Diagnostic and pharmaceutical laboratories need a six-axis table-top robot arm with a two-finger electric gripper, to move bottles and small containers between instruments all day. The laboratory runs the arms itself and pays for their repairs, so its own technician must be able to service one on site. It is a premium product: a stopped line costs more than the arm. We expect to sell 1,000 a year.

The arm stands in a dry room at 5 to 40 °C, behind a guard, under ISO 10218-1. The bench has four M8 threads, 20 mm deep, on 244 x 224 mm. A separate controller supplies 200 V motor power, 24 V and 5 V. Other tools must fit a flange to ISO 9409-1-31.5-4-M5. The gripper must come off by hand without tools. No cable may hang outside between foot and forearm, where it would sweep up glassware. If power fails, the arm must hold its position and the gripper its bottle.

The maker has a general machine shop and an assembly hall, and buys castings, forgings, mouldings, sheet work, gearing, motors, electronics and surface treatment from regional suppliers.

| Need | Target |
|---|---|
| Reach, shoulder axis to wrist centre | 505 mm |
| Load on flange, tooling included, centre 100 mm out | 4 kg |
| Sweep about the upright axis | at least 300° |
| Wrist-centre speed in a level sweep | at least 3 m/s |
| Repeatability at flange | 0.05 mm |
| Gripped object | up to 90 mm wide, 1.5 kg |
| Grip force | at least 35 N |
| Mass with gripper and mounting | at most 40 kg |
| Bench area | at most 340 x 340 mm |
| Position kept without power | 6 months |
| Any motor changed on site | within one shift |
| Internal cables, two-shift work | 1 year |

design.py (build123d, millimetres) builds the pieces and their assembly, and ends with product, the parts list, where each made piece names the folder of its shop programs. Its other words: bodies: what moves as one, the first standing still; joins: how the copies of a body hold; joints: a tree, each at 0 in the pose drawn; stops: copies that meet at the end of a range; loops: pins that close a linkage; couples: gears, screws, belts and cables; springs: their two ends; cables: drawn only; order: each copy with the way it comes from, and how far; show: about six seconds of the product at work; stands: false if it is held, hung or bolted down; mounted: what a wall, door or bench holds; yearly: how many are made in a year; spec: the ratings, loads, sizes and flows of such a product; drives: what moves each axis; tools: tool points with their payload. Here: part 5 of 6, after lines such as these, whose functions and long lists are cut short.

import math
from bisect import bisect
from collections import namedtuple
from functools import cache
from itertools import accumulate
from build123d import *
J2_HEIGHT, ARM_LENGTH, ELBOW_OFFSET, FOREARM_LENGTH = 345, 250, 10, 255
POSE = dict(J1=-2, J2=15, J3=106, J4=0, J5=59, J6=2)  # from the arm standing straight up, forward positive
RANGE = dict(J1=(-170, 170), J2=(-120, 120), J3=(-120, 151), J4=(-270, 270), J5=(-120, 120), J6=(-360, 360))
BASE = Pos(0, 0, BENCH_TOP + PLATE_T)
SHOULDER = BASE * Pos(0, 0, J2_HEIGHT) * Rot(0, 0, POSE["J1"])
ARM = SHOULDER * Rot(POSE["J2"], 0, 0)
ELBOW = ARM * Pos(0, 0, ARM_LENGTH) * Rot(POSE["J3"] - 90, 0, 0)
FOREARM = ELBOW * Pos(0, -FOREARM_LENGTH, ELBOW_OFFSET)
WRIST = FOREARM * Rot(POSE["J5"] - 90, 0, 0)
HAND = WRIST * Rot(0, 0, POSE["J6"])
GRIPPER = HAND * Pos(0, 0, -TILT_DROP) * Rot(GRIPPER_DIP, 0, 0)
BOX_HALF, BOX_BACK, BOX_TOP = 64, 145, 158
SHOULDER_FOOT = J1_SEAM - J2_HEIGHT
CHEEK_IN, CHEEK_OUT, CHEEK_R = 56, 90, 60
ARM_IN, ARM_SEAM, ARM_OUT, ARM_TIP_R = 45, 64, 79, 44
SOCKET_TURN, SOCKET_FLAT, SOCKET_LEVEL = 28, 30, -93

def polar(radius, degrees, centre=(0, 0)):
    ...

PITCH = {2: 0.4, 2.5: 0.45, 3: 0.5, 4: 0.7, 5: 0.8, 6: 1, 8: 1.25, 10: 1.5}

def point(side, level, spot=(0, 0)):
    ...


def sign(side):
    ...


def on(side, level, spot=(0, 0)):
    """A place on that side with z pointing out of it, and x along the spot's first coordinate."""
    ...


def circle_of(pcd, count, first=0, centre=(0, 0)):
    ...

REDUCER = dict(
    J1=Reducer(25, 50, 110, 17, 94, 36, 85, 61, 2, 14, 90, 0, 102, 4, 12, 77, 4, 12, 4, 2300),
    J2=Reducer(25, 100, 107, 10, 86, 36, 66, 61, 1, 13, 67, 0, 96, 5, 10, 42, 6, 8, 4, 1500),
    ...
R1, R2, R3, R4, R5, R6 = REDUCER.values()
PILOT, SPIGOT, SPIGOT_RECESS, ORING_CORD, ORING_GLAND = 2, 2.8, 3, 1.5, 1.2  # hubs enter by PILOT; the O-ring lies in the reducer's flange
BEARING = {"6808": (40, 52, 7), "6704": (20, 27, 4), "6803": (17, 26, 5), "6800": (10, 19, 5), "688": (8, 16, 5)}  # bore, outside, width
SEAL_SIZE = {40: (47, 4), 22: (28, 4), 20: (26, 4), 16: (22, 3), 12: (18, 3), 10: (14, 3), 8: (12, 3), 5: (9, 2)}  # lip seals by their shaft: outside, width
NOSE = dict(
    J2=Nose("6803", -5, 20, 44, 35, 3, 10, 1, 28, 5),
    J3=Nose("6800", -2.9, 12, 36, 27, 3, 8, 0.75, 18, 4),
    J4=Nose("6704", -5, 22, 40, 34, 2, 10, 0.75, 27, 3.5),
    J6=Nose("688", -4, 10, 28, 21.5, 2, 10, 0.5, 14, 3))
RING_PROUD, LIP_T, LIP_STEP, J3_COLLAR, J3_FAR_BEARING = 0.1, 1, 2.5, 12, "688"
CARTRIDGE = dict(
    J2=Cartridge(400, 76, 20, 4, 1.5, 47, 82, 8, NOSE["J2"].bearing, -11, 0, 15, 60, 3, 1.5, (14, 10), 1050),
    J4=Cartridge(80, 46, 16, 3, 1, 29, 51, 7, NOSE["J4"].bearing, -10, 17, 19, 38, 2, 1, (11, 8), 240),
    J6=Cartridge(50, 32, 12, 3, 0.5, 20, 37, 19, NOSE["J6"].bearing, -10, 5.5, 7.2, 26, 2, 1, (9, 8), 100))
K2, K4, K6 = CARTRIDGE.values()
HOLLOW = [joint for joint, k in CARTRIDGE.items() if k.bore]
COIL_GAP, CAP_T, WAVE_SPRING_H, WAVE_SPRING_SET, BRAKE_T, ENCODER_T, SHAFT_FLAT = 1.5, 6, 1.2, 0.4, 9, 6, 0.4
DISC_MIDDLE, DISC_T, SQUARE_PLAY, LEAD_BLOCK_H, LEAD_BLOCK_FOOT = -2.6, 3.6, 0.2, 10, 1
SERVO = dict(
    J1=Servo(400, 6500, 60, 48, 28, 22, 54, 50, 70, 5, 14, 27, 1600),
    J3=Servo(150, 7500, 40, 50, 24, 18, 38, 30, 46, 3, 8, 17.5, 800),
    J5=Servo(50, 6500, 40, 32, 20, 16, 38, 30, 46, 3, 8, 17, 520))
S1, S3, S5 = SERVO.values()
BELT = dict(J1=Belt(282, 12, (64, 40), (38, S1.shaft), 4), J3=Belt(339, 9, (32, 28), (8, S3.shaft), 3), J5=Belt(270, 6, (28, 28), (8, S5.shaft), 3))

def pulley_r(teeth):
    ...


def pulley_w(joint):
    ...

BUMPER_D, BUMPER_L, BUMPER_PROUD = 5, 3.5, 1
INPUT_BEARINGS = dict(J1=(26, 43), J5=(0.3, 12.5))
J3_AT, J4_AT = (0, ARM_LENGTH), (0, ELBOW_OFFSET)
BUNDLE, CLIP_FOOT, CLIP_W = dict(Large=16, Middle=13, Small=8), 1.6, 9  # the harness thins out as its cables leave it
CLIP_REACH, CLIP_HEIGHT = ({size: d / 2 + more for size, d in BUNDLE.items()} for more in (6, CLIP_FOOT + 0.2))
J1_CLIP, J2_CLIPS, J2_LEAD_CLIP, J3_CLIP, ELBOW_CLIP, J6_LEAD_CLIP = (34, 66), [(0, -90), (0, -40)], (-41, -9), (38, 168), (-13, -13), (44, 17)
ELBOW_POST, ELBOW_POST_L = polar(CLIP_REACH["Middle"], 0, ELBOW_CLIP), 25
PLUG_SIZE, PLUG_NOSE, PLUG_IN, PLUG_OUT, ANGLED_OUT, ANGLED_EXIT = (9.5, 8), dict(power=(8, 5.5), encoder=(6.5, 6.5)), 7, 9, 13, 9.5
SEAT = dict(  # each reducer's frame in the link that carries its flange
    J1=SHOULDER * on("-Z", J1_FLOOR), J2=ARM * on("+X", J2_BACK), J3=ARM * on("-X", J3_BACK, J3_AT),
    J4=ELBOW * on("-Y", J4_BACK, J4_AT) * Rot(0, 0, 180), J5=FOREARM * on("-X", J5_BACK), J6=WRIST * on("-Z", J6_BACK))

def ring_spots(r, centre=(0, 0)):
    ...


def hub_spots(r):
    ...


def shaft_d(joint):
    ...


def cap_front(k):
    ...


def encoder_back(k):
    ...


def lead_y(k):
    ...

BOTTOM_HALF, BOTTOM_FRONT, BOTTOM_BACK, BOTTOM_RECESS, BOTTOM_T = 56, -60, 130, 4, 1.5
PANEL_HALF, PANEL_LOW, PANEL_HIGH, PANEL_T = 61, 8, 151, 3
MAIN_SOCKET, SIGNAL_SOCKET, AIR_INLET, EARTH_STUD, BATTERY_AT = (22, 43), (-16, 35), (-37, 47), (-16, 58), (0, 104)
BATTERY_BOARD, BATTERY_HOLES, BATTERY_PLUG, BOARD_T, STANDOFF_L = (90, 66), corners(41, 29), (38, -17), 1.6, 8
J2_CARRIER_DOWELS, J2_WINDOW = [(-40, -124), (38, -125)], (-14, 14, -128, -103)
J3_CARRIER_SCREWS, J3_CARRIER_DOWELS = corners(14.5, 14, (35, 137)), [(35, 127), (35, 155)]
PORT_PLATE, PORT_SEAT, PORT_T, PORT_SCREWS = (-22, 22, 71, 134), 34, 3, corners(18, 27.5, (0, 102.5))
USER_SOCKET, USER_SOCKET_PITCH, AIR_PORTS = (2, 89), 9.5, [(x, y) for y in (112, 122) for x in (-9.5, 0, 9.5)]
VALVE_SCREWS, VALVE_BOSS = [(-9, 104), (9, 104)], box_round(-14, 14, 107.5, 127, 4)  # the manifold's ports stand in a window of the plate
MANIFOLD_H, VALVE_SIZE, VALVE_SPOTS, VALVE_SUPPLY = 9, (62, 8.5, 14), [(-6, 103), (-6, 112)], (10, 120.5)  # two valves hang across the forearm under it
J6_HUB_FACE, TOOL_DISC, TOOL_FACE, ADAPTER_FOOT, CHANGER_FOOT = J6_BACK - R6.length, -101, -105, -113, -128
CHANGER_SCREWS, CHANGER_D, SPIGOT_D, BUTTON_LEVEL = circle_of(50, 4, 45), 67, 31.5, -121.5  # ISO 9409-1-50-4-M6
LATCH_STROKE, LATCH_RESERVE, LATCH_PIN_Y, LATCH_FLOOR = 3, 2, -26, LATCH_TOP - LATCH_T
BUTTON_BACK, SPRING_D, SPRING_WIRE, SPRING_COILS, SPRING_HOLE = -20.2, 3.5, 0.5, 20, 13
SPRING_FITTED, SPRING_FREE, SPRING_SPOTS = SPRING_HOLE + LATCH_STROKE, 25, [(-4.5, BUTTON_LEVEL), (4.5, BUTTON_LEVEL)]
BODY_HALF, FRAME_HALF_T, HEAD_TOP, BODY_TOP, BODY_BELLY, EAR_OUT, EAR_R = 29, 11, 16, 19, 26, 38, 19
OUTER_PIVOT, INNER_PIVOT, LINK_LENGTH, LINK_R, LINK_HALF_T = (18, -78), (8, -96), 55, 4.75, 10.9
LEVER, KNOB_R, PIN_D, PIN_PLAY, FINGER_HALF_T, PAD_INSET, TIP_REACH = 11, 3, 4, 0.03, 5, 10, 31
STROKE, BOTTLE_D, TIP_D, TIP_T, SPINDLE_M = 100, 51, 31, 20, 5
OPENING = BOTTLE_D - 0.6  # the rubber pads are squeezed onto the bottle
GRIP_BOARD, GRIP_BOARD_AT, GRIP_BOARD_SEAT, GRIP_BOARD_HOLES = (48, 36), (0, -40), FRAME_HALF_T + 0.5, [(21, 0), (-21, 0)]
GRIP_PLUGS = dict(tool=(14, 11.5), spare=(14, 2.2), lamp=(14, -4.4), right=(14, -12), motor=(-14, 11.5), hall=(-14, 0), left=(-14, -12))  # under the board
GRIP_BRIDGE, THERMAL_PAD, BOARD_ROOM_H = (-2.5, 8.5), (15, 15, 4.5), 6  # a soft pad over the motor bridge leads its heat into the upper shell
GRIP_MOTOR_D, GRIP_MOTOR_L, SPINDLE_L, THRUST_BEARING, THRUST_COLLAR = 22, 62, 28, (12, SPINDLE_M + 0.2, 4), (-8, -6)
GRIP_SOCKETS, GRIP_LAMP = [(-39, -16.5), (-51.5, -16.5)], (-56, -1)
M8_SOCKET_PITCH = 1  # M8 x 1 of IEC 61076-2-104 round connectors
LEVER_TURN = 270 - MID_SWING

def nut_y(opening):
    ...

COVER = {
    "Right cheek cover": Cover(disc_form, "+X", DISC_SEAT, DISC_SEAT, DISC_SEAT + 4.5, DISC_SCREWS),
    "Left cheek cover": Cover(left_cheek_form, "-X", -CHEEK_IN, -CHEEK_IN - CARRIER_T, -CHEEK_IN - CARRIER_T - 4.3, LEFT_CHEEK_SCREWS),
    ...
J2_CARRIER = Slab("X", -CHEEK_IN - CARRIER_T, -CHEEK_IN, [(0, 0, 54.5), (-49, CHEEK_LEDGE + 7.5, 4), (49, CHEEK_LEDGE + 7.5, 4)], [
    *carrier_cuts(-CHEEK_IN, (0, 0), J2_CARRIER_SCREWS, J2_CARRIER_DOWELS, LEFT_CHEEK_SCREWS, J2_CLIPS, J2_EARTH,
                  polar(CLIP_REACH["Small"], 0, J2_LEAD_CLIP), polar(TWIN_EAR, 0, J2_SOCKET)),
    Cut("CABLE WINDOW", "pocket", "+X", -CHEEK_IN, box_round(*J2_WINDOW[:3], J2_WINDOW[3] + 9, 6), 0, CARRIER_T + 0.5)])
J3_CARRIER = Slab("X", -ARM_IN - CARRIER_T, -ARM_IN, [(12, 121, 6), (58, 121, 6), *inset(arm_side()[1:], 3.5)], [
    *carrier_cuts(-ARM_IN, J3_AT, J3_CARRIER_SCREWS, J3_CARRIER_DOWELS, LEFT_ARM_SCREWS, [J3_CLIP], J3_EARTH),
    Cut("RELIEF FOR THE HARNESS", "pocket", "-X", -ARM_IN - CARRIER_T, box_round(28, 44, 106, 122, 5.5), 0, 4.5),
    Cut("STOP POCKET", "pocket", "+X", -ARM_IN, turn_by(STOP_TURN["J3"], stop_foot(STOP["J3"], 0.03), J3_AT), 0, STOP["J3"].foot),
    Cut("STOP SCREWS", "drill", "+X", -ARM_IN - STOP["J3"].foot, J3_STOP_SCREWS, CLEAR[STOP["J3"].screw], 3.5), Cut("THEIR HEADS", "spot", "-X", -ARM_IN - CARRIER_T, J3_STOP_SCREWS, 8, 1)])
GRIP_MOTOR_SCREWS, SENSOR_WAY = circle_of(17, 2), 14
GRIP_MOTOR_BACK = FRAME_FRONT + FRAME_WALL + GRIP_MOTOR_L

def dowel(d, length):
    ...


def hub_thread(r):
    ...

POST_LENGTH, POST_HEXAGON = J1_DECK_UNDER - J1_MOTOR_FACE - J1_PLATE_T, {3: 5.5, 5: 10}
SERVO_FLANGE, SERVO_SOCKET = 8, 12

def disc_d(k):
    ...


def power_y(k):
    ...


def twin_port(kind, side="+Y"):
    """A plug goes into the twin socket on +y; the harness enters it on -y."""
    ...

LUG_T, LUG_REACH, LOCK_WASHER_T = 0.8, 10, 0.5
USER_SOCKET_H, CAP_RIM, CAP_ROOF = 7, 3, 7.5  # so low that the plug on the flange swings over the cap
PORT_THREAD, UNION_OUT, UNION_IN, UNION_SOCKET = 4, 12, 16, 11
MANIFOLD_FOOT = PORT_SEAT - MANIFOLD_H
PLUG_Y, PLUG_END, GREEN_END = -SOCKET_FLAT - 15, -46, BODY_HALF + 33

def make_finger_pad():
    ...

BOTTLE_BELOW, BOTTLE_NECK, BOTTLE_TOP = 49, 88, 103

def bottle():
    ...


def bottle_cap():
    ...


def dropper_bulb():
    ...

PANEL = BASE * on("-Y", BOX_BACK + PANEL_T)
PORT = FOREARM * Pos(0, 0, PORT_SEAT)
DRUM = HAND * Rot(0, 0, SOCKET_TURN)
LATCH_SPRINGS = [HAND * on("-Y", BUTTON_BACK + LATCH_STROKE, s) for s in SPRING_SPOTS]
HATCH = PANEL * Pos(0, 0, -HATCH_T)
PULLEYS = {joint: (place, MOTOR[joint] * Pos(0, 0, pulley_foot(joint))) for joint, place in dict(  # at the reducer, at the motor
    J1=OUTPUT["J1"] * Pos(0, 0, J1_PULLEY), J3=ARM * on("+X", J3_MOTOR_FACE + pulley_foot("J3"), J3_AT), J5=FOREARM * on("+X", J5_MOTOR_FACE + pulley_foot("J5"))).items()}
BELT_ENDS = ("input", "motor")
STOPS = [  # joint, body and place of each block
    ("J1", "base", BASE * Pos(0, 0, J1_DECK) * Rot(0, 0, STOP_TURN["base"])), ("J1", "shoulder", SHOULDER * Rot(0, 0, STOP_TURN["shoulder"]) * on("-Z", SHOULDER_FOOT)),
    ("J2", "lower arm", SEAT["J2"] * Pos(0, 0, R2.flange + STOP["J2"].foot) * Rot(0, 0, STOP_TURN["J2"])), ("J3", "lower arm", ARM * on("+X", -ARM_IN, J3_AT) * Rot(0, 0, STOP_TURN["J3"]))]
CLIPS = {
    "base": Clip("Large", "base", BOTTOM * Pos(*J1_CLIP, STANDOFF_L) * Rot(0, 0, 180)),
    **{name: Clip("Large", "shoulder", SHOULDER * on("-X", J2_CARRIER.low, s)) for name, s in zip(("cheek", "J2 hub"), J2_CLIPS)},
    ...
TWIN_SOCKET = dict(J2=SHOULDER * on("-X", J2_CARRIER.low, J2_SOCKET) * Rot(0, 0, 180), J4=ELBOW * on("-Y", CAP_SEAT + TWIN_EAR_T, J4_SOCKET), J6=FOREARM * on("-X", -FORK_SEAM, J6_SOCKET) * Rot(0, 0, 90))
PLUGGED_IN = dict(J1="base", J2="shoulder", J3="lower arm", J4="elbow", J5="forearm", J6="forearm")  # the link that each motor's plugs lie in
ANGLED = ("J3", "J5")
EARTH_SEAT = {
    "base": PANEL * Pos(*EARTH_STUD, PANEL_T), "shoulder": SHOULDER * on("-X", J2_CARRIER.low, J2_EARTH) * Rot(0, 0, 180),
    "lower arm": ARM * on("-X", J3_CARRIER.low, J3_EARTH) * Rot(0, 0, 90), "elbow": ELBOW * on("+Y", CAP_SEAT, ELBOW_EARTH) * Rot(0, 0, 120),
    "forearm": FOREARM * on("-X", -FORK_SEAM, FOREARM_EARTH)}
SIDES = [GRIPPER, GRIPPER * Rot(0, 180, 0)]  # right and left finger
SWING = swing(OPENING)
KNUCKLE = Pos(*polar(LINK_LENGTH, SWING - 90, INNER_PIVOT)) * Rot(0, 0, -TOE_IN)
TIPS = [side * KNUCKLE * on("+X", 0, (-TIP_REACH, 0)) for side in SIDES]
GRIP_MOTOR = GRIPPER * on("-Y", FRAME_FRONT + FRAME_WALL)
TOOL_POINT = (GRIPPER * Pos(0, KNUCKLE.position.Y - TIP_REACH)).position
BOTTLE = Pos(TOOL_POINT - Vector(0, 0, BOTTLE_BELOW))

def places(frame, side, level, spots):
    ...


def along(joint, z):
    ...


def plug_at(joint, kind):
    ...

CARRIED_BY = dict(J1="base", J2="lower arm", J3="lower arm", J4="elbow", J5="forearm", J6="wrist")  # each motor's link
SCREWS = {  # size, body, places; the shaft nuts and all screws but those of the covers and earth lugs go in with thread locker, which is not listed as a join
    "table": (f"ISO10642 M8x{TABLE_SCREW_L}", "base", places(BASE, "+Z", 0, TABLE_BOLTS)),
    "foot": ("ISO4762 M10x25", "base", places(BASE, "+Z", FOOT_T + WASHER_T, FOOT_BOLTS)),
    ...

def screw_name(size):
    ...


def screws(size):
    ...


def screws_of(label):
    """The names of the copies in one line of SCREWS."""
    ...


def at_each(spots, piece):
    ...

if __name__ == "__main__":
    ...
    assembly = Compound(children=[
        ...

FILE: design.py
        *at_each([tip * Pos(0, 0, -PAD_INSET) for tip in TIPS], make_finger_pad()),  # Finger pad
        BOTTLE * bottle(),  # Bottle-1
        BOTTLE * bottle_cap(),  # Bottle cap-1
        BOTTLE * dropper_bulb(),  # Dropper bulb-1
        *at_each(places(SHOULDER, "-X", 4 - CHEEK_IN, J2_CARRIER_DOWELS) + places(ARM, "-X", 4 - ARM_IN, J3_CARRIER_DOWELS), dowel(4, 10)),  # Carrier dowel
        *screws("ISO4026 M2x3"),  # Set screw M2x3
        *screws("ISO4026 M3x5"),  # Set screw M3x5
        *screws("ISO4026 M4x5"),  # Set screw M4x5
        *screws("ISO4026 M6x5"),  # Set screw M6x5
        *screws("ISO4762 M2x6"),  # Screw M2x6
        *screws("ISO4762 M2x20"),  # Screw M2x20
        *screws("ISO4762 M2.5x6"),  # Screw M2.5x6
        *screws("ISO4762 M2.5x8"),  # Screw M2.5x8
        *screws("ISO4762 M2.5x30"),  # Screw M2.5x30
        *screws("ISO4762 M3x6"),  # Screw M3x6
        *screws("ISO4762 M3x8"),  # Screw M3x8
        *screws("ISO4762 M3x10"),  # Screw M3x10
        *screws("ISO4762 M3x12"),  # Screw M3x12
        *screws("ISO4762 M3x16"),  # Screw M3x16
        *screws("ISO4762 M3x20"),  # Screw M3x20
        *screws("ISO4762 M3x30"),  # Screw M3x30
        *screws("ISO4762 M3x35"),  # Screw M3x35
        *screws("ISO4762 M4x12"),  # Screw M4x12
        *screws("ISO4762 M4x16"),  # Screw M4x16
        *screws("ISO4762 M4x20"),  # Screw M4x20
        *screws("ISO4762 M4x25"),  # Screw M4x25
        *screws("ISO4762 M5x12"),  # Screw M5x12
        *screws("ISO4762 M5x16"),  # Screw M5x16
        *screws("ISO4762 M5x30"),  # Screw M5x30
        *screws("ISO4762 M5x35"),  # Screw M5x35
        *screws("ISO4762 M6x16"),  # Screw M6x16
        *screws("ISO4762 M6x20"),  # Screw M6x20
        *screws("ISO4762 M10x25"),  # Screw M10x25
        *screws("ISO7380 M3x5"),  # Button screw M3x5
        *screws("ISO7380 M3x6"),  # Button screw M3x6
        *screws("ISO7380 M3x8"),  # Button screw M3x8
        *screws("ISO7380 M4x6"),  # Button screw M4x6
        *screws("ISO7380 M4x8"),  # Button screw M4x8
        *screws("ISO7380 M4x10"),  # Button screw M4x10
        *screws("ISO10642 M2x5"),  # Countersunk screw M2x5
        *screws("ISO10642 M2x10"),  # Countersunk screw M2x10
        *screws("ISO10642 M3x8"),  # Countersunk screw M3x8
        *screws("ISO10642 M3x10"),  # Countersunk screw M3x10
        *screws("ISO10642 M4x16"),  # Countersunk screw M4x16
        *screws("ISO10642 M5x12"),  # Countersunk screw M5x12
        *screws("ISO10642 M5x16"),  # Countersunk screw M5x16
        *screws("ISO10642 M8x25"),  # Countersunk screw M8x25
    ])

# ---------------------------------------------------------------- cables
def spot(frame, *xyz):
    return (frame * Pos(*xyz)).position


def heading(frame, side):
    return [round(c, 6) for c in spot(frame, *point(side, sign(side))) - frame.position]


def cable(d, finish, way, radius=0):
    """A cable along corners (body, point), each rounded to a little over three diameters, or to radius where there is room."""
    way = [way[0], *(corner for (_, a), corner, (_, b) in zip(way, way[1:], way[2:]) if (corner[1] - a).get_angle(b - corner[1]) > 0.01), way[-1]]
    spans = [b - a for (_, a), (_, b) in zip(way, way[1:])]
    through = [(*way[0], spans[0])]
    for (body, corner), before, after in zip(way[1:], spans, spans[1:]):
        lean = math.tan(math.radians(before.get_angle(after)) / 2)
        back = max(3.2 * d * lean, min(radius * lean, 0.48 * before.length, 0.48 * after.length), 1)
        through += [(body, corner - before.normalized() * back, before), (body, corner + after.normalized() * back, after)]
    through.append((*way[-1], spans[-1]))
    return {"d": d, "finish": finish, "through": [[body, [round(c, 2) for c in p], [round(c, 4) for c in v.normalized()]] for body, p, v in through]}


def run(body, frame, *points):
    return [(body, spot(frame, *p)) for p in points]


def mouth(body, place, straight):
    """The last two corners of a cable that runs straight into place, against its z."""
    return run(body, place, (0, 0, straight), (0, 0, 0))


def in_clip(name, *alongs):
    size, body, place = CLIPS[name]
    return run(body, place, *((0, y, CLIP_HEIGHT[size]) for y in alongs))


J2_LANE, J3_LANE = (s.low - CLIP_HEIGHT["Large"] for s in (J2_CARRIER, J3_CARRIER))
J1_LANE, SOCKET_BACK, LOOP_Y = BOTTOM_RECESS - BOTTOM_T + STANDOFF_L + CLIP_HEIGHT["Large"], BOX_BACK + PANEL_T - 16, 107
# The middle of the harness. A service loop lets the panel come 200 away. It crosses every joint on the axis and twists only from clip to clip:
# its branches leave at the clips, so that no plug, lug or fitting is wrung. A loop in the elbow lengthens the stretch that J4 twists
TRUNK = dict(zip(
    ("socket", "rise", "loop top", "loop left", "loop foot", "to clip", "from clip", "under J1", "over J1", "cheek", "cheek clip", "J2 hub", "barrel", "past J2", "web",
     "window", "arm clip", "over clip", "J3 hub", "elbow top", "elbow clip", "elbow floor", "elbow back", "J4 tube", "forearm", "forearm clip"), [
        *run("base", BASE, (MAIN_SOCKET[0], SOCKET_BACK, MAIN_SOCKET[1]), *((x, LOOP_Y, z) for x, z in (MAIN_SOCKET, (MAIN_SOCKET[0], 112), (-36, 112), (-36, J1_LANE), (J1_CLIP[0], J1_LANE))),
             (J1_CLIP[0], 36, J1_LANE), (0, 0, J1_LANE)),
        *run("shoulder", SHOULDER, (0, 0, -116), (J2_LANE, 0, -116), (J2_LANE, *J2_CLIPS[0]), (J2_LANE, 0, 0)),
        *run("lower arm", ARM, (-41, 0, 0), (-34, 19, 39), (-22, 34, 77)), *in_clip("arm", 51, 0, -26), *run("lower arm", ARM, (J3_LANE, *J3_AT)),
        *in_clip("elbow", -24, 0, 21), *run("elbow", ELBOW, (-3, 18, -30), (0, 17, ELBOW_OFFSET)), *run("forearm", FOREARM, (0, 119, 0)), *in_clip("forearm", 0)]))
WRIST_TRUNK = [  # the leads of J6 and the flange cable: from their clip, in a slack loop, to the grip in the wrist's hub
    *in_clip("J6 lead", 0, 8), *run("forearm", FOREARM, (-38, -25, 21), (-46, -26, -8), (-43, 0, 0)), *run("wrist", WRIST, (-18, 0, 0))]
STRAND = dict(air=4, J5=4.5, bus=4, earth=2, J6=4.5, J3=5, J2=6, J4=4.5)  # diameters, in their order round the signal cable
SIGNAL_D, SPUR_D, LEAD_D, FIRST_CLOCK = 4, 3, dict(J2=5, J4=4, J6=4), 140
WRIST_STRAND = dict(power=(LEAD_D["J6"], 170), encoder=(SPUR_D, -61), flange=(2.8, 33))  # diameter and clock
ORANGE, GREEN, GREY, GREEN_YELLOW = "orange plastic", "green plastic", "grey plastic", "#9acd32 plastic"


def lie_of(name, thinned):
    """Radius and clock of a strand in the whole bundle, or in the one that the cables of J2 and J3 have left."""
    widths = {other: 0 if thinned and other in ("J2", "J3") else d for other, d in STRAND.items()}
    upto = dict(zip(widths, accumulate(widths.values())))
    return (BUNDLE["Middle" if thinned else "Large"] - STRAND[name]) / 2, FIRST_CLOCK + 360 * (upto[name] - widths[name] / 2) / sum(widths.values())


def beside(middle, across, lies):
    """The corners of a cable that lies at a radius and clock beside each corner of a bundle's middle; across are the clock's axes at its start."""
    ways, way = [(b - a).normalized() for (_, a), (_, b) in zip(middle, middle[1:])], []
    for (body, corner), before, after, lie in zip(middle, [ways[0], *ways], [*ways, ways[-1]], lies):
        slips = [v.dot(after) / (1 + before.dot(after)) for v in across]
        way.append((body, sum(((v - before * slip) * share for v, slip, share in zip(across, slips, polar(*lie))), corner)))
        across = [v - (before + after) * slip for v, slip in zip(across, slips)]
    return way


@cache
def whole_strand(name):
    lies = [lie_of(name, k > list(TRUNK).index("over clip")) if name in STRAND else (0, 0) for k in range(len(TRUNK))]
    return beside(list(TRUNK.values()), [Vector(1, 0, 0), Vector(0, 0, 1)], lies)


def strand(name, start, end):
    """The corners of one strand of the harness between two corners of its middle."""
    return whole_strand(name)[list(TRUNK).index(start):list(TRUNK).index(end) + 1]


def onward(way, clip, along):
    """A way that ends in a clip, drawn on to a corner so far along the clip's axis."""
    (body, end), place = way[-1], CLIPS[clip].place
    return [*way, (body, end + spot(place, 0, along, 0) - place.position)]


def branch(name, clip, along, start=None):
    """A strand from start until it has left a clip; without a start, a spur that is spliced to the strand there."""
    return onward(strand(name, start or f"{clip} clip", f"{clip} clip"), clip, along)


def wrist_strand(name, along):
    """From the wrist's hub back through the clip."""
    (d, clock), place = WRIST_STRAND[name], CLIPS["J6 lead"].place
    way = beside(WRIST_TRUNK, [Vector(heading(place, side)) for side in ("+X", "+Z")], [((BUNDLE["Small"] - d) / 2, clock)] * len(WRIST_TRUNK))
    return onward(way[::-1], "J6 lead", along)


def to_motor(joint, kind, straight):
    """The harness ends in a motor's angled plug, or in the back of a cartridge's twin socket."""
    place = TWIN_SOCKET[joint] * twin_port(kind, "-Y") if joint in CARTRIDGE else plug_at(joint, kind) * on("+Y", PLUG_SIZE[1] / 2 + 1, (0, ANGLED_EXIT))
    return mouth(PLUGGED_IN[joint], place, straight)


def j1_bus_plug(way):
    """The bus comes and goes side by side in one plug."""
    return run("base", plug_at("J1", "encoder"), (way * STRAND["bus"] / 2, 0, 0))


def power_cables():
    ways = dict(
        J1=run("base", BASE, (38, SOCKET_BACK, 43), (38, 110, 43), (42, 119, 128), (0, 119, 128), (0, 119, 59)) + run("base", plug_at("J1", "power"), (0, 0, 0)),
        J2=branch("J2", "cheek", -15, "socket") + to_motor("J2", "power", 15),
        J3=branch("J3", "arm", -31, "socket") + run("lower arm", ARM, (-54, -3, 191), (-56, 6, 163), (-66, 28, 128)) + to_motor("J3", "power", 10),
        J4=branch("J4", "elbow", 16, "socket") + to_motor("J4", "power", 14),
        J5=branch("J5", "forearm", -13, "socket") + to_motor("J5", "power", 5),
        J6=branch("J6", "forearm", -21, "socket") + to_motor("J6", "power", 7))
    return [cable(STRAND.get(joint, STRAND["J2"]), ORANGE, way) for joint, way in ways.items()]


def flying_leads():
    """From the cord grips of each cartridge's lead block to its two plugs. Those of J2 flex with the joint, in a slack loop under the left cheek cover."""
    j2, j4, j6 = (along(joint, encoder_back(k) - LEAD_BLOCK_H) * Pos(0, power_y(k)) for joint, k in CARTRIDGE.items())
    j2_clip = CLIPS["J2 lead"].place * Pos(0, 0, CLIP_HEIGHT["Small"])
    ways = {
        ("J2", "power"): run("lower arm", j2, (-3.5, K2.block[1] / 2, 4)) + run("shoulder", SHOULDER, (-52, -13, -3), (-74, 0, 24), (-76, -16, 43), (-69, -42, 36))
        + run("shoulder", j2_clip, (1.5, -11, 0), (1.5, 4, 0)),
        ("J2", "encoder"): run("lower arm", j2, (2, K2.block[1] / 2, 4)) + run("shoulder", SHOULDER, (-54, -5, -8), (-65, -11, 7), (-68, -24, 36), (-66, -46, 41))
        + run("shoulder", j2_clip, (-2.5, -7, 0), (-2.5, 5, 0)),
        ("J4", "power"): mouth("elbow", j4 * on("-Z", 0, (2.5, 0)), 42)[::-1],
        ("J4", "encoder"): mouth("elbow", j4 * on("-Z", 0, (-2.5, 0)), 33)[::-1],
        ("J6", "power"): run("wrist", j6, (-K6.block[0] / 2, 1, 2.5)) + wrist_strand("power", -4),
        ("J6", "encoder"): run("wrist", j6, (-K6.block[0] / 2, 0, 6.5)) + wrist_strand("encoder", -1)}
    straights = {("J2", "power"): 4, ("J2", "encoder"): 3, ("J4", "power"): 9, ("J4", "encoder"): 7}
    radii = {("J2", "power"): 20, ("J2", "encoder"): 12}
    return [cable(*((LEAD_D[joint], ORANGE) if kind == "power" else (SPUR_D, GREEN)),
                  way + mouth(PLUGGED_IN[joint], plug_at(joint, kind) * Pos(0, 0, PLUG_OUT), straights.get((joint, kind), 3)), radii.get((joint, kind), 0))
            for (joint, kind), way in ways.items()]


def encoder_bus():
    """It runs by way of J1 to J5, with a spur to each of the others."""
    stretches = [
        run("base", BASE, (8, SOCKET_BACK, 43), (8, 119, 43), (9, 110, 98), (-22, 110, 98), (-2, 108, 34)) + j1_bus_plug(-1),
        j1_bus_plug(1) + run("base", BASE, (8, 97, 32)) + branch("bus", "forearm", -6, "to clip") + run("forearm", FOREARM, (-43, 103, -3)) + to_motor("J5", "encoder", 9)]
    spurs = [
        branch("bus", "cheek", -6) + run("shoulder", SHOULDER, (-86, 6, -71)) + to_motor("J2", "encoder", 8),
        branch("bus", "arm", 4) + run("lower arm", ARM, (-63, 52, 122)) + to_motor("J3", "encoder", 4),
        branch("bus", "elbow", 10) + run("elbow", ELBOW, (8, 6, -31)) + to_motor("J4", "encoder", 7),
        branch("bus", "forearm", -16) + to_motor("J6", "encoder", 4)]
    return [*(cable(STRAND["bus"], GREEN, way) for way in stretches), *(cable(SPUR_D, GREEN, way) for way in spurs)]


def earth_wires():
    """From the main socket to the lug on the panel and on to the forearm, with a spur to each link between, so that no bearing carries the earth."""
    def lug(body, straight):
        return mouth(body, EARTH_SEAT[body] * on("+X", LUG_REACH, (0, 2)), straight)
    return [cable(STRAND["earth"], GREEN_YELLOW, way) for way in (
        run("base", PANEL, (12, 55, 16), (12, 55, 24), (-4, 57, 24)) + lug("base", 0)[1:],
        lug("base", 0)[1:] + run("base", PANEL, (2, 64, 22), (33, 112, 37)) + branch("earth", "forearm", -17, "loop top") + run("forearm", FOREARM, (-46, 96, 7)) + lug("forearm", 3),
        branch("earth", "cheek", -4) + run("shoulder", SHOULDER, (-77, 8, -80)) + lug("shoulder", 5),
        branch("earth", "arm", -4) + lug("lower arm", 4),
        branch("earth", "elbow", 4) + run("elbow", ELBOW, (-12, -20, -22), (7, 12, -20)) + lug("elbow", 5))]


def tool_lines():
    """The air tube, and the signal cable, whose cores part at the forearm's clip for the valves, the user socket and the flange socket."""
    user_socket, valves = PORT * on("-Z", PORT_T - 16, USER_SOCKET), FOREARM * on("-Y", VALVE_SPOTS[0][1] - VALVE_SIZE[1] / 2, (-22, MANIFOLD_FOOT - 6))
    return [
        cable(STRAND["air"], "blue plastic", run("base", PANEL, (*AIR_INLET, UNION_IN - UNION_SOCKET), (*AIR_INLET, 29), (2, 90, 29)) + branch("air", "forearm", -14, "loop left")
              + run("forearm", FOREARM, (-38, 117, -37)) + mouth("forearm", FOREARM * on("-Z", MANIFOLD_FOOT, VALVE_SUPPLY), 37)),
        cable(SIGNAL_D, "#7040a0 plastic", mouth("base", PANEL * Pos(*SIGNAL_SOCKET, 16), 11)[::-1] + run("base", BASE, (9, 111, 67)) + strand("signal", "loop top", "forearm clip")),
        cable(2, GREY, branch("signal", "forearm", -7) + run("forearm", FOREARM, (-31, 91, 11)) + mouth("forearm", valves, 6)),
        cable(2.8, GREY, branch("signal", "forearm", -11) + run("forearm", FOREARM, (-31, 99, 7)) + mouth("forearm", user_socket, 8)),
        cable(WRIST_STRAND["flange"][0], GREY, [
            *branch("signal", "forearm", -16), *run("forearm", FOREARM, (-43, 63, 6)), *wrist_strand("flange", -8)[::-1],
            *run("wrist", WRIST, (-10, -12, -3), (-5, -21, 4), (0, -12, 20), (0, 0, 10)),  # a loose turn in the wrist's dome shares the twist of J6
            *run("hand", DRUM, (0, 0, SOCKET_LEVEL), (0, -SOCKET_FLAT, SOCKET_LEVEL))])]


def cartridge_leads(joint):
    """From the stator, through the end cap, and from the brake, past the encoder to the lead block."""
    k, body, frame = CARTRIDGE[joint], CARRIED_BY[joint], SEAT[joint]
    phases = zip(("red", "white", "black"), circle_of(1.2 * k.lead, 3, 90, (0, lead_y(k))))
    return [*(cable(k.lead, f"{colour} plastic", run(body, frame, (x, y, cap_front(k) + COIL_GAP + 1), (x, y, encoder_back(k)))) for colour, (x, y) in phases),
            *(cable(0.8, "brown plastic", run(body, frame, (x, -math.sqrt(k.brake ** 2 / 4 - x ** 2), cap_front(k) - CAP_T - 3), (x, lead_y(k), encoder_back(k)))) for x in (-3, 3))]


def board_plug(name, low=0):
    return run("gripper", GRIPPER * Pos(*GRIP_BOARD_AT), (*GRIP_PLUGS[name], low), (*GRIP_PLUGS[name], GRIP_BOARD_SEAT))


def sensor_lead(name, side):
    link = side * Pos(*OUTER_PIVOT) * Rot(0, 0, SWING - 90)
    return cable(1.2, "black rubber", [
        *board_plug(name)[::-1], *run("gripper", side, (SENSOR_WAY, -70, 0)),
        *run(f"{name} lever", link, (-3, 8, 0), (12, 6, 0), (LINK_LENGTH + 2, 6.5, 0)), *run(f"{name} finger", side * KNUCKLE, (8, -4, 0), (7, TIP_D / 2 - TIP_REACH, 0))])


CABLES = [
    *power_cables(), *flying_leads(), *encoder_bus(), *earth_wires(), *tool_lines(),
    cable(2, "red plastic", [*run("base", HATCH * Pos(*BATTERY_AT), *((*BATTERY_PLUG, z) for z in (STANDOFF_L + BOARD_T, 24))),  # long enough to lay the hatch down
                            *run("base", BASE, (52, 126, 100), (52, 126, 140), (52, 97, 140), (48, 97, 34)), *j1_bus_plug(2.7)]),
    *(lead for joint in CARTRIDGE for lead in cartridge_leads(joint)),
    cable(4, "black rubber", [*run("hand", DRUM, (PLUG_END, PLUG_Y, SOCKET_LEVEL), (PLUG_END - 26, PLUG_Y, SOCKET_LEVEL - 2)),
                              *run("hand", HAND, (-66, -48, -124), (-58, 4, -150), (-30, 46, -172), (30, 34, -176), (82, 30, -184), (100, -4, -187)),
                              *run("gripper", GRIPPER, (GREEN_END + 26, *GRIP_SOCKETS[0]), (GREEN_END, *GRIP_SOCKETS[0]))], 60),
    *(cable(d, finish, run("gripper", GRIPPER, (BODY_HALF - 10, y, z), (-6, y, z), (-6, y + 11, z)) + board_plug(name, z))  # their bights let the board be plugged before it is laid in
      for name, d, finish, (y, z) in zip(("tool", "spare"), (1.6, 1.2), ("red plastic", GREY), GRIP_SOCKETS)),
    cable(0.8, GREY, run("gripper", GRIPPER, (BODY_HALF - 4.5, *GRIP_LAMP), (16, *GRIP_LAMP)) + board_plug("lamp")),
    *(cable(d, finish, run("gripper", GRIPPER, (x, GRIP_MOTOR_BACK - 3, z), (-15, GRIP_MOTOR_BACK - 8, z)) + board_plug(name, z))
      for name, d, finish, (x, z) in (("motor", 2, "red plastic", polar(GRIP_MOTOR_D / 2, 180)), ("hall", 1.6, GREY, polar(GRIP_MOTOR_D / 2, 215)))),
    *(sensor_lead(name, side) for name, side in zip(("right", "left"), SIDES))]


# ---------------------------------------------------------------- pieces
WHITE, WHITE_PLASTIC, BLACK, SILVER = "#ecece6 paint", "#ecece6 plastic", "#161616 paint", "aluminium"
WROUGHT = "aluminium 6061-T6"
MADE = {
    ("aluminium A356", WHITE): ["Base", "Shoulder", "Lower arm", "Elbow", "Forearm"],
    ("aluminium A356", BLACK): ["Wrist"],
    ("ABS V0", WHITE_PLASTIC): list(COVER),
    (WROUGHT, WHITE): ["J2 carrier", "J3 carrier", "Port plate"],
    (WROUGHT, BLACK): ["J6 motor housing", "Flange drum"],
    (WROUGHT, "#b9bec2 paint"): ["Upper shell", "Lower shell"],
    (WROUGHT, SILVER): ["J1 motor plate", "J2 motor housing", "J4 motor housing", "J2 end cap", "J4 end cap", "J6 end cap", "Wrist hub", *(f"{joint} bearing retainer" for joint in NOSE),
                        "Tool adapter", "Changer ring", "Changer button", "Gripper bracket", "Gripper frame", "Lever link", "Inner link", "Finger", "Lifting eye"],
    ("mild steel S235", "nickel"): ["Mounting plate"],
    ("mild steel S235", "zinc steel"): ["Bottom plate", "Connector panel", "Battery hatch", "Belt motor plate", "Clip bracket"],
    ("steel C45", "blackened steel"): ["J2 rotor shaft", "J4 rotor shaft", "J6 rotor shaft", "J3 input shaft", "J4 shaft nut", "J6 shaft nut", *(f"{joint} spacer sleeve" for joint in NOSE)],
    ("steel C45", "nickel"): ["Tool flange"],
    ("alloy steel 42CrMo4", "blackened steel"): ["J1 stop", "J2 stop", "J3 stop", "Changer latch", "Pull stud"],
    ("spring steel", "steel"): ["Latch spring"],
    ("stainless steel 304", "stainless steel"): ["J4 cable tube", "J6 cable tube"],
    ("acetal (POM)", "white plastic"): ["J1 sleeve", "J6 tube bush"],
    ("phenolic laminate", "brown plastic"): ["J4 tube bush"],
    ("acetal (POM)", "#b9bec2 plastic"): ["Ear cover"],
    ("phosphor bronze", "bronze"): ["Gripper nut"],
    ("foam", "black rubber"): ["Panel gasket"],
    ("rubber NBR", "#c4c6c8 plastic"): ["Finger pad"],
    ("FR4", "green plastic"): ["Battery board", "Gripper board"]}


def threads(m, spots, z0, z1, male=False, pitch=None):
    return [{"male": male, "d": m, "pitch": pitch or PITCH[m], "from": [x, y, z0], "to": [x, y, z1]} for x, y in spots]


def bought(name, grams, finish="steel", material="steel", **more):
    return {"bought": name, "grams": round(grams, 1), "finish": finish, "material": material, **more}


def input_parts(joint):
    """The bearings and seals that come in the reducers of J1 and J5, and how many of each."""
    return {f"{joint} input bearing inner": 2, f"{joint} input bearing outer": 2, f"{joint} input seal": 2 if joint == "J1" else 1} if joint in INPUT_BEARINGS else {}


def reducer_pieces(joint, r):
    sealed = " and sealed input shaft in two ball bearings" * (joint in INPUT_BEARINGS)
    name = f"strain wave reducer with crossed-roller output bearing{sealed}, size {r.size}, {r.ratio}:1, {r.outside} x {r.length}, greased ({joint})"
    ring_name, hub_name = ("flexspline", "circular spline") if r is R1 else ("circular spline", "flexspline")
    ring_share, hub_share, cam_share = (0.36, 0.44, 0.2) if r is R1 else (0.62, 0.27, 0.11) if joint in HOLLOW else (0.56, 0.25, 0.19)
    return {f"{joint} {ring_name}": bought(name, ring_share * r.grams, threads=threads(r.ring_m, ring_spots(r), 0, r.flange) if r is R3 else []),
            f"{joint} {hub_name}": bought(name, hub_share * r.grams, threads=threads(r.hub_m, hub_spots(r), r.length, r.length - hub_thread(r))),
            f"{joint} wave generator": bought(name, cam_share * r.grams, "blackened steel"),
            **{part: bought(name, 0.0006 * r.grams, "black rubber", "rubber NBR") if "seal" in part else bought(name, (0.005 if "inner" in part else 0.011) * r.grams) for part in input_parts(joint)},
            **({} if r is R5 else {f"{joint} O-ring": {"bought": f"ORING {r.pilot}x{ORING_CORD}"}})}


def pulley_piece(joint, end):
    b, middle = BELT[joint], pulley_w(joint) / 2
    r, bore = pulley_r(b.teeth[end]), b.bores[end]
    return bought(f"flanged timing pulley 3GT, {b.teeth[end]} teeth, for a {b.width} mm belt, bore {bore}", 0.017 * (r ** 2 - bore ** 2 / 4) * middle, SILVER, "aluminium",
                  threads=[{"male": False, "d": b.set_screw, "pitch": PITCH[b.set_screw], "from": [r, 0, middle], "to": [bore / 2, 0, middle]}])


def servo_pieces(joint, s):
    name = f"AC servomotor 200 V {s.watts} W, {s.rpm} rpm, {s.square} square, with thermal protector, 24 V holding brake and 17-bit absolute bus encoder with battery input"
    return {f"{joint} stator": bought(name, 0.56 * s.grams, "black paint", threads=[] if s is S1 else threads(s.screw, circle_of(s.pcd, 4, 45), 0, -SERVO_FLANGE)),
            f"{joint} rotor": bought(name, 0.18 * s.grams),
            f"{joint} brake": bought(name, 0.2 * s.grams), f"{joint} encoder": bought(name, 0.06 * s.grams, "#b02020 plastic", "PBT-GF30")}


def cartridge_pieces(joint, k):
    motor = f"frameless servomotor 200 V {k.watts} W, stack {k.stator} x {k.stack}, {k.stack + 2 * k.end_turns} over its potted end turns, with thermal protector"
    brake, encoder = f"hollow spring-applied holding brake 24 V, {k.brake} across, floating disc with {k.square} square bore", f"hollow 17-bit absolute bus encoder with battery input and keyed socket, {k.brake} across"
    hub = [{"male": False, "d": 2, "pitch": PITCH[2], "from": [disc_d(k) / 2, 0, DISC_MIDDLE], "to": [BEARING[k.bearing][0] / 2, 0, DISC_MIDDLE]}]
    return {f"{joint} stator": bought(motor, 0.58 * k.grams, "copper"), f"{joint} rotor": bought(motor, 0.17 * k.grams),
            f"{joint} brake": bought(brake, 0.12 * k.grams, "blackened steel"), f"{joint} brake disc": bought(brake, 0.04 * k.grams),
            f"{joint} encoder": bought(encoder, 0.05 * k.grams, "green plastic", "PBT-GF30"), f"{joint} encoder disc": bought(encoder, 0.04 * k.grams, threads=hub),
            f"{joint} lead block": bought("potting shell {} x {} x {} with two cord grips and earthing foot".format(*k.block, LEAD_BLOCK_H), 2, "black plastic", "PBT-GF30"),
            f"{joint} power socket": bought(f"keyed twin socket with mounting ear, 6 pins 250 V 9 A and 6 pins 30 V 1 A ({joint})", 5, "white plastic", "PBT-GF30")}


MIDDLE = [(0, 0)]
SEALED_SHAFT = {"J3 seal": J3_COLLAR, **{f"{joint} seal": NOSE[joint].sleeve for joint in CARTRIDGE}, **{f"{joint} inner seal": REDUCER[joint].bore for joint in HOLLOW}}
SPRUNG_SEAT = dict(J3=BEARING[J3_FAR_BEARING][1], **{joint: BEARING[k.bearing][1] for joint, k in CARTRIDGE.items()})
SPINDLE_DRIVE = f"brushless gear motor {GRIP_MOTOR_D} mm, 24 V 40 W, 16:1, with Hall sensors, thrust bearings for 1 kN and M{SPINDLE_M} lead screw"
FINGERTIP = "six-axis force and torque fingertip sensor with proximity and lamp, 5 V 50 mA, I2C"
VALVES = "two-station manifold with M5 ports and two 5/2 double-solenoid valves, each {} x {} x {}, 24 V 0.35 W, wired direct".format(*VALVE_SIZE)
PIECES = {
    **{name: {"folder": name.lower().replace(" ", "_"), "material": material, "finish": finish} for (material, finish), names in MADE.items() for name in names},
    **{name: piece for joint, r in REDUCER.items() for name, piece in reducer_pieces(joint, r).items()},
    **{name: piece for joint, s in SERVO.items() for name, piece in servo_pieces(joint, s).items()},
    **{name: piece for joint, k in CARTRIDGE.items() for name, piece in cartridge_pieces(joint, k).items()},
    **{f"Bearing {name} {which}": {"bought": f"BEARING {name}"} for name in ("6803", "6800", "688") for which in ("inner", "outer")},
    **{f"Bearing {name} {which}": bought("ball bearing {}-2RS, {} x {} x {}".format(name, *BEARING[name]), grams)
       for name, rings in (("6808", (16, 16)), ("6704", (2, 4))) for which, grams in zip(("inner", "outer"), rings)},
    **{screw_name(size): {"bought": size, "finish": "zinc steel"} for size, _, _ in SCREWS.values()},
    "Large grommet": bought("silicone sleeve grommet 4.3 x 3.3 x 6", 0.1, "red plastic", "silicone"),
    "Small grommet": bought("silicone sleeve grommet 2.9 x 2.2 x 6", 0.1, "red plastic", "silicone"),
    "Earth lug": bought("earth ring lug M3, 1.5 mm2", 0.5, "tin", "copper"), "Earth lock washer": bought("toothed lock washer DIN 6798 M3", 0.1, "zinc steel"),
    **{name: bought("shaft seal {} x {} x {} FKM".format(d, *SEAL_SIZE[d]), d / 12, "black rubber", "rubber FKM") for name, d in SEALED_SHAFT.items()},
    **{f"{joint} wave spring": bought(f"bearing preload wave washer for a {d} mm seat", d / 110, material="spring steel", flexible=True) for joint, d in SPRUNG_SEAT.items()},
    **{f"{joint} shaft nut": bought(f"locknut DIN 981 {size}, M{shaft_d(joint)} x {NOSE[joint].pitch}", grams, threads=threads(shaft_d(joint), MIDDLE, 0, NOSE[joint].nut_t, pitch=NOSE[joint].pitch))
       for joint, size, grams in (("J2", "KM3", 13), ("J3", "KM0", 5))},
    "Stop dowel": {"bought": "ISO2338 6x16"}, "Hub dowel": {"bought": "ISO2338 4x10"}, "Small dowel": {"bought": "ISO2338 3x8"}, "Latch pin": {"bought": "ISO2338 3x10"},
    "J5 stop dowel": bought("hardened dowel pin ISO 8735 6 m6 x 16, with M4 pulling thread", 3),
    "Clocking pin": bought("hardened locating pin 6 h5 x 28 with tapered nose", 6), "Diamond pin": bought("hardened diamond locating pin 6 h5 x 20 with tapered nose", 3.8),
    "Pin bush": bought("hardened and ground locating bush 6 G5 x 10 x 8", 3.1), "Board washer": bought("nylon washer M2.5, 2.7 x 6 x 0.5", 0.1, "white plastic", "PA6"),
    "Foot dowel": {"bought": "ISO2338 6x16"}, "Foot diamond pin": bought("hardened diamond locating pin 6 h5 x 16 with tapered nose", 3.1),
    "Carrier dowel": {"bought": "ISO2338 4x10"}, "Tool dowel": {"bought": "ISO2338 5x10"},
    "Pivot pin": {"bought": "ISO2338 4x28"}, "Finger pin": {"bought": "ISO2338 4x20"}, "Lever pin": {"bought": "ISO2338 4x16"},
    "Foot washer": bought("washer ISO 7092 M10, 10.5 x 18 x 1.6", 2.1), "Standoff": {"bought": f"STANDOFF M3x{STANDOFF_L}"},
    "Key": bought("parallel key DIN 6885 B 5 x 5 x 10", 2),
    **{name: bought(f"steel hexagon spacer M{m} x {length}, male-female, {POST_HEXAGON[m]} across flats", grams, "zinc steel",
                    threads=threads(m, MIDDLE, 0, 2 * m) + threads(m, MIDDLE, length, length + 2 * m, True))
       for name, m, length, grams in (("Motor post", 5, POST_LENGTH, 20), ("Harness post", 3, ELBOW_POST_L, 5))},
    "Signal socket": bought("round keyed panel socket, 19 pins, 24 V 2 A, for valves, user socket and tool", 16, "black plastic", "PBT-GF30"),
    **{name.format(kind).capitalize(): bought(f"{shape} keyed {kind} plug with latch and cord grip, 6 pins, {rating}", 1.5, "black plastic", "PBT-GF30")
       for name, shape in (("{} plug", "straight"), ("angled {} plug", "angled")) for kind, rating in (("power", "250 V 9 A"), ("encoder", "30 V 1 A"))},
    "Cable grip": bought(f"split rubber cable grip for a 24 mm bore and a {BUNDLE['Small']} mm bundle", 3, "black rubber", "rubber NBR"),
    "Main socket": bought("round keyed panel socket, shell 28, 37 pins, 250 V 13 A, for power, brakes and encoders", 110, "nickel", "zinc"),
    "User socket": bought("round keyed panel socket, 10 pins, 24 V 1 A", 12, "black plastic", "PBT-GF30", threads=threads(16, MIDDLE, USER_SOCKET_H, CAP_RIM - 1, True, 1)),
    "Socket cap": bought("screw cap for a round socket, M16 x 1", 2, "black plastic", "PA6", threads=threads(16, MIDDLE, CAP_RIM, CAP_ROOF, pitch=1)),
    "Air inlet": bought("bulkhead push-in union, 4 mm tube at both ends, M10 x 1", 14, "nickel", "brass", threads=threads(10, MIDDLE, 0, -UNION_IN, True, 1)),
    "Inlet nut": bought("thin nut M10 x 1, 14 across flats", 3, "nickel", "brass", threads=threads(10, MIDDLE, 0, 4, pitch=1)),
    "Air port plug": bought("M5 port plug with captive gasket", 1.5, "nickel", "brass", threads=threads(5, MIDDLE, 0, -PORT_THREAD, True)),
    "Valve terminal": bought(VALVES, 22, SILVER, "aluminium",
                             threads=threads(5, AIR_PORTS, PORT_SEAT + PORT_T, PORT_SEAT + PORT_T - 7) + threads(3, VALVE_SCREWS, PORT_SEAT, PORT_SEAT - 7)),
    "Solenoid valve": bought(VALVES, 25, "grey plastic", "aluminium"),
    "Fork plug": bought("hole plug 42 mm", 3, WHITE_PLASTIC, "TPE"),
    **{f"{size} clip": bought(f"P-clip {d} mm", d / 6, "black plastic", "PA6") for size, d in BUNDLE.items()},
    "Bumper": bought(f"urethane push-in bumper {BUMPER_D} x {BUMPER_L}, 90 Shore A", 0.1, "#d9a030 plastic", "TPU"),
    **{f"{joint} belt": bought(f"toothed belt {b.length}-3GT-{b.width}, glass cords", b.length * b.width / 400, "black rubber", "rubber CR") for joint, b in BELT.items()},
    **{f"{joint} {name} pulley": pulley_piece(joint, end) for joint in ("J1", "J3") for end, name in enumerate(BELT_ENDS)}, "J5 pulley": pulley_piece("J5", 0),
    "Flange socket": bought("keyed socket block, 8 pins, 24 V 2 A", 14, "black plastic", "PBT-GF30"),
    "Angled plug": bought("angled keyed plug, 8 pins, 24 V 2 A", 9, "black plastic", "PBT-GF30"),
    "Green plug": bought("straight keyed M8 plug, 4 pins, 24 V 2 A", 5, "#4fb070 plastic", "PBT-GF30"),
    **{name: bought(f"keyed M8 x 1 panel socket, {pins} pins, 24 V 2 A", 4, "nickel", "brass", threads=threads(8, MIDDLE, 0, -10, True, M8_SOCKET_PITCH)) for name, pins in (("Gripper socket", 4), ("Service socket", 3))},
    "Status lamp": bought("green indicator lamp, 3 mm, with leads", 0.2, "#50e040 plastic", "acrylic"),
    "Thermal pad": bought("self-adhesive thermal gap pad {} x {} x {}, 3 W/mK, 30 Shore 00, insulating".format(*THERMAL_PAD), 3, "grey plastic", "silicone"),
    "Gripper motor": bought(SPINDLE_DRIVE, 100, threads=threads(2, GRIP_MOTOR_SCREWS, 0, -5.5)), "Thrust bearing": bought(SPINDLE_DRIVE, 2),
    "Gripper spindle": bought(SPINDLE_DRIVE, 22, threads=threads(SPINDLE_M, MIDDLE, 2, SPINDLE_L, True)),
    "Fingertip sensor": bought(FINGERTIP, 38, SILVER, "aluminium"), "Fingertip lamp": bought(FINGERTIP, 0.1, "#50e040 plastic", "acrylic"),
    "Fingertip lens": bought(FINGERTIP, 0.1, "black plastic", "acrylic"),
    "Bottle": bought("glass bottle 100 ml, DIN 18 neck", 110, "#6b3a0e plastic", "glass", prop=True, threads=threads(18, MIDDLE, BOTTLE_TOP, BOTTLE_NECK + 2, True, 3)),
    "Bottle cap": bought("dropper cap DIN 18", 4, "#8e2535 plastic", "PP", prop=True, threads=threads(18, MIDDLE, BOTTLE_NECK + 2, BOTTLE_TOP + 1.5, pitch=3)),
    "Dropper bulb": bought("dropper cap DIN 18", 2, "white plastic", "silicone", prop=True)}


# ---------------------------------------------------------------- bodies, joins and joints
def first(*names):
    return [f"{name}-1" for name in names]


def copies(name, last, start=1):
    return [f"{name}-{k}" for k in range(start, last + 1)]


def parts(joint, *names):
    return [f"{joint} {name}-1" for name in names]


def rings(bearing, k):
    return [f"Bearing {bearing} inner-{k}", f"Bearing {bearing} outer-{k}"]


def stop_set(k):
    """A stop block and its two bumpers, in the order of STOPS."""
    return [("J1 stop-1", "J1 stop-2", "J2 stop-1", "J3 stop-1")[k], *copies("Bumper", 2 * k + 2, 2 * k + 1)]


def clip_copy(name):
    size = CLIPS[name].size
    return f"{size} clip-{[other for other, clip in CLIPS.items() if clip.size == size].index(name) + 1}"


def plug_set(joint):
    name, joints = ("{} plug", list(CARTRIDGE)) if joint in CARTRIDGE else ("angled {} plug", ANGLED)
    return [f"{name.format(kind).capitalize()}-{joints.index(joint) + 1}" for kind in PLUG_NOSE]


def socket_of(joint):
    return f"{joint} power socket-1" if joint in CARTRIDGE else f"{joint} encoder-1"

def earth_set(body):
    return [f"Earth {name}-{list(EARTH_SEAT).index(body) + 1}" for name in ("lock washer", "lug")]


FRONT_BEARING, REAR_BEARING = ({joint: rings(k.bearing, number) for joint, k in CARTRIDGE.items()} for number in (1, 2))
FRONT_BEARING["J3"], REAR_BEARING["J3"] = rings(NOSE["J3"].bearing, 1), rings(J3_FAR_BEARING, 3)
GROMMET = dict(J2="Large grommet-1", J4="Small grommet-1", J6="Small grommet-2")
FOOT_PINS = first("Foot dowel", "Foot diamond pin")
HUB_DOWEL = dict(zip(REDUCER, copies("Hub dowel", 4) + copies("Small dowel", 2)))
PULLEY = dict(J1=parts("J1", "input pulley", "motor pulley"), J3=parts("J3", "input pulley", "motor pulley"), J5=copies("J5 pulley", 2))


def cartridge_fixed(joint):
    return [*parts(joint, "motor housing", "end cap", "stator", "brake", "encoder", "lead block", "wave spring", "bearing retainer", "seal", "circular spline", "O-ring"),
            GROMMET[joint], FRONT_BEARING[joint][1], REAR_BEARING[joint][1]]


BODIES = {
    "base": [],
    "J1 input": ["Key-1", "J1 wave generator-1", *copies("J1 input bearing inner", 2)],
    "J1 motor": ["Key-2", "J1 rotor-1"],
    "shoulder": [*first("Shoulder", "J2 carrier", "Right cheek cover", "Left cheek cover", "J2 flexspline", "Bearing 6808 inner"), *parts("J1", "flexspline", "sleeve", "O-ring", "input seal"),
                 *stop_set(1), HUB_DOWEL["J2"], socket_of("J2"), *copies("Carrier dowel", 2)],
    "lower arm": [*first("Lower arm", "Right arm cover", "Left arm cover", "Stop dowel", "Bearing 6808 outer", "Belt motor plate", "Bearing 6800 outer"), *cartridge_fixed("J2"),
                  *parts("J3", "carrier", "stator", "brake", "encoder", "circular spline", "O-ring", "bearing retainer", "seal", "belt"), "Bearing 6808 inner-2", *stop_set(2), *stop_set(3), *copies("Carrier dowel", 4, 3)],
    "J3 input": [*parts("J3", "input shaft", "spacer sleeve", "wave generator", "shaft nut"), FRONT_BEARING["J3"][0], REAR_BEARING["J3"][0]],
    "J3 motor": ["J3 rotor-1"],
    "elbow": [*first("Elbow", "Elbow cap", "Lifting eye", "J3 flexspline", "J3 wave spring", "Harness post", "J4 power socket"), HUB_DOWEL["J3"], "Bearing 6808 outer-2", REAR_BEARING["J3"][1], *cartridge_fixed("J4")],
    "forearm": [*first("Forearm", "Right forearm cover", "Left forearm cover", "Fork plug", "Clip bracket", "Port plate", "Valve terminal", "User socket", "Socket cap", "J4 flexspline", "J4 cable tube"),
                HUB_DOWEL["J4"], socket_of("J6"), *copies("Solenoid valve", 2), *copies("J4 tube bush", 2), *copies("Air port plug", len(AIR_PORTS)), "Belt motor plate-2", "Bearing 6808 outer-3", "J5 stop dowel-1",
                *parts("J5", "stator", "brake", "encoder", "circular spline", "input bearing outer", "input seal", "belt")],
    "J5 input": ["J5 wave generator-1", *copies("J5 input bearing inner", 2)],
    "J5 motor": ["J5 rotor-1"],
    "wrist": [*first("Wrist", "Wrist hub", "Cable grip", "J5 flexspline"), HUB_DOWEL["J5"], "J5 input bearing outer-2", "Bearing 6808 inner-3", *cartridge_fixed("J6")],
    **{f"{joint} motor": [*parts(joint, "rotor shaft", "rotor", "brake disc", "encoder disc", "spacer sleeve", "wave generator", "shaft nut", *["inner seal"] * (joint in HOLLOW)),
                          FRONT_BEARING[joint][0], REAR_BEARING[joint][0]] for joint in CARTRIDGE},
    "hand": [*first("J6 flexspline", "J6 cable tube", "Flange drum", "Flange socket", "Angled plug", "Tool flange", "Tool dowel", "Tool adapter", "Changer ring", "Clocking pin", "Diamond pin"),
             *copies("Latch spring", 2), *copies("Small dowel", 3, 2), *copies("J6 tube bush", 2)],
    "latch": first("Changer latch", "Changer button", "Latch pin"),
    "gripper": [*first("Gripper bracket", "Pull stud", "Gripper frame", "Upper shell", "Lower shell", "Gripper board", "Thermal pad", "Gripper motor", "Gripper socket", "Service socket", "Green plug", "Status lamp"),
                *copies("Ear cover", 2), *copies("Pin bush", 2), *copies("Board washer", 2), *copies("Thrust bearing", 2), *copies("Pivot pin", 4)],
    "spindle": first("Gripper spindle"), "nut": first("Gripper nut"), "bottle": first("Bottle", "Bottle cap", "Dropper bulb"),
    **{f"{name} {body}": [f"{piece}-{k}" for piece in pieces] for k, name in ((1, "right"), (2, "left")) for body, pieces in (
        ("lever", ["Lever link"]), ("link", ["Inner link"]), ("finger", ["Finger", "Fingertip sensor", "Fingertip lamp", "Fingertip lens", "Finger pad", "Finger pin", "Lever pin"]))}}
for joint, pulleys in PULLEY.items():
    for name, pulley in zip(BELT_ENDS, pulleys):
        BODIES[f"{joint} {name}"].append(pulley)
for label, (_, body, _) in SCREWS.items():
    BODIES[body] += screws_of(label)
for body in EARTH_SEAT:
    BODIES[body] += earth_set(body)
for name, clip in CLIPS.items():
    BODIES[clip.body].append(clip_copy(name))
for joint in (*CARTRIDGE, *ANGLED):
    BODIES[PLUGGED_IN[joint]] += plug_set(joint)


def cartridge_joins(joint):
    housing, cap, shaft = parts(joint, "motor housing", "end cap", "rotor shaft")
    return [[f"{joint} stator-1", housing, "glue"], [*parts(joint, "seal", "bearing retainer"), "press"], [GROMMET[joint], cap, "press"],
            [FRONT_BEARING[joint][1], housing, "press"], [FRONT_BEARING[joint][0], shaft, "press"], [REAR_BEARING[joint][0], shaft, "press"],
            [f"{joint} rotor-1", shaft, "glue"]]


JOINS = [
    *(join for joint in CARTRIDGE for join in cartridge_joins(joint)),
    *([a, b, "press"] for a, b in (
        *((c, "Mounting plate-1") for c in FOOT_PINS),
        *((c, "Battery hatch-1") for c in copies("Standoff", 4)), ("Standoff-5", "Bottom plate-1"),  # clinched
        *zip(copies("Carrier dowel", 4), first("Shoulder", "Shoulder", "Lower arm", "Lower arm")),
        *((pin, dict(J1="J1 circular spline-1", J5="Wrist-1").get(joint, f"{joint} flexspline-1")) for joint, pin in HUB_DOWEL.items()), ("Small dowel-3", "Flange drum-1"),
        *((c, stop_set(k)[0]) for k in range(len(STOPS)) for c in stop_set(k)[1:]), first("Stop dowel", "J2 stop"), first("J5 stop dowel", "Forearm"),
        *zip(copies("Bearing 6808 inner", 3), first("J2 carrier", "J3 carrier", "Wrist hub")), *zip(copies("Bearing 6808 outer", 3), first("Lower arm", "Elbow", "Forearm")),
        *((bearing["J3"][0], "J3 input shaft-1") for bearing in (FRONT_BEARING, REAR_BEARING)), (FRONT_BEARING["J3"][1], "Lower arm-1"), first("J3 seal", "Lower arm"),
        *(parts(joint, "inner seal", "shaft nut") for joint in HOLLOW),
        *((c, "J6 cable tube-1") for c in copies("J6 tube bush", 2)),
        *((c, "Lower shell-1") for c in copies("Pivot pin", 4)), *((f"{pin} pin-{k}", f"Finger-{k}") for pin in ("Finger", "Lever") for k in (1, 2)),
        *((c, "Gripper bracket-1") for c in copies("Ear cover", 2)), first("Fork plug", "Forearm"), first("Tool dowel", "Tool adapter"), first("Latch pin", "Changer button"), first("Latch pin", "Changer latch"),
        first("Diamond pin", "Changer ring"), *((c, "Gripper bracket-1") for c in copies("Pin bush", 2)),
        first("Cable grip", "Wrist hub"), *((plug, socket_of(joint)) for joint in (*CARTRIDGE, *ANGLED) for plug in plug_set(joint)),
        first("Angled plug", "Flange socket"), first("Green plug", "Gripper socket"))),  # the plugs push in by hand and lock by a latch or coupling nut
    *([a, b, "glue"] for a, b in (
        first("J4 cable tube", "J4 flexspline"), first("J6 cable tube", "J6 flexspline"), first("Status lamp", "Gripper frame"), first("Thermal pad", "Upper shell"),
        *((c, "J4 cable tube-1") for c in copies("J4 tube bush", 2)), *zip(copies("Finger pad", 2), copies("Fingertip sensor", 2))))]


def hinge(name, on_body, moves, frame, side="+Z", **more):
    return {"name": name, "type": "hinge", "on": on_body, "moves": moves, "at": list(frame.position), "axis": heading(frame, side), **more}


def axis(name, on_body, moves, frame, side):
    return hinge(name, on_body, moves, frame, side, range=[end - POSE[name] for end in RANGE[name]])


def spindle_turn(opening):
    """Degrees of the lead screw from the drawn opening to that one."""
    return round((nut_y(opening) - nut_y(OPENING)) / PITCH[SPINDLE_M] * 360)


JOINTS = [
    axis("J1", "base", "shoulder", SHOULDER * Pos(0, 0, SHOULDER_FOOT), "+Z"), axis("J2", "shoulder", "lower arm", ARM, "+X"), axis("J3", "lower arm", "elbow", ELBOW, "+X"),
    axis("J4", "elbow", "forearm", SEAT["J4"], "+Z"), axis("J5", "forearm", "wrist", WRIST, "+X"), axis("J6", "wrist", "hand", SEAT["J6"], "-Z"),
    hinge("J2 motor", "lower arm", "J2 motor", SEAT["J2"]), hinge("J4 motor", "elbow", "J4 motor", SEAT["J4"]), hinge("J6 motor", "wrist", "J6 motor", SEAT["J6"], "-Z"),
    *(hinge(f"{joint} {name}", CARRIED_BY[joint], f"{joint} {name}", place, "-Z" if place is PULLEYS["J1"][0] else "+Z") for joint in BELT for name, place in zip(BELT_ENDS, PULLEYS[joint])),
    {"name": "latch", "type": "slide", "on": "hand", "moves": "latch", "at": list(spot(HAND, 0, BUTTON_BACK, BUTTON_LEVEL)), "axis": heading(HAND, "+Y"), "range": [0, LATCH_STROKE]},
    {"name": "tool change", "type": "slide", "on": "hand", "moves": "gripper", "at": list(spot(HAND, 0, 0, CHANGER_FOOT)), "axis": heading(HAND, "-Z"), "range": [0, 30],
     "comes_out": True, "after": {"latch": LATCH_STROKE}, "holds_by": first("Changer latch", "Pull stud")},
    hinge("grip", "gripper", "spindle", GRIP_MOTOR, range=[spindle_turn(STROKE), spindle_turn(0)]),
    {"name": "nut", "type": "slide", "on": "gripper", "moves": "nut", "at": list(spot(GRIPPER, 0, nut_y(OPENING), 0)), "axis": heading(GRIPPER, "-Y")},
    *(joint for name, side in zip(("right", "left"), SIDES) for joint in (
        hinge(f"{name} lever", "gripper", f"{name} lever", side * Pos(*OUTER_PIVOT)), hinge(f"{name} link", "gripper", f"{name} link", side * Pos(*INNER_PIVOT)),
        hinge(f"{name} finger", f"{name} link", f"{name} finger", side * KNUCKLE))),
    {"name": "bottle", "type": "slide", "on": "gripper", "moves": "bottle", "at": list(TOOL_POINT), "axis": [0, 0, 1], "range": [0, 80], "loose": True,
     "holds_by": first("Finger pad", "Bottle")}]
END_STOPS = [{"joint": "latch", "at": 0, "between": first("Changer latch", "Pull stud")}, {"joint": "latch", "at": LATCH_STROKE, "between": first("Changer button", "Changer ring")},
             {"joint": "tool change", "at": 0, "between": first("Gripper bracket", "Changer ring")}]
SPRINGS = [{"copy": name, "from": ["hand", list(seat.position)], "to": ["latch", list(spot(seat, 0, 0, SPRING_FITTED))]} for name, seat in zip(copies("Latch spring", 2), LATCH_SPRINGS)]
LOOPS = [loop for name, side in zip(("right", "left"), SIDES) for loop in (
    {"between": [f"{name} lever", f"{name} finger"], "at": list(spot(side, *polar(LINK_LENGTH, SWING - 90, OUTER_PIVOT))), "axis": heading(side, "+Z")},
    {"between": ["nut", f"{name} lever"], "type": "slot", "along": heading(side, "+X"), "at": list(spot(side, *polar(LEVER, SWING - 90 + LEVER_TURN, OUTER_PIVOT))), "axis": heading(side, "+Z")})]
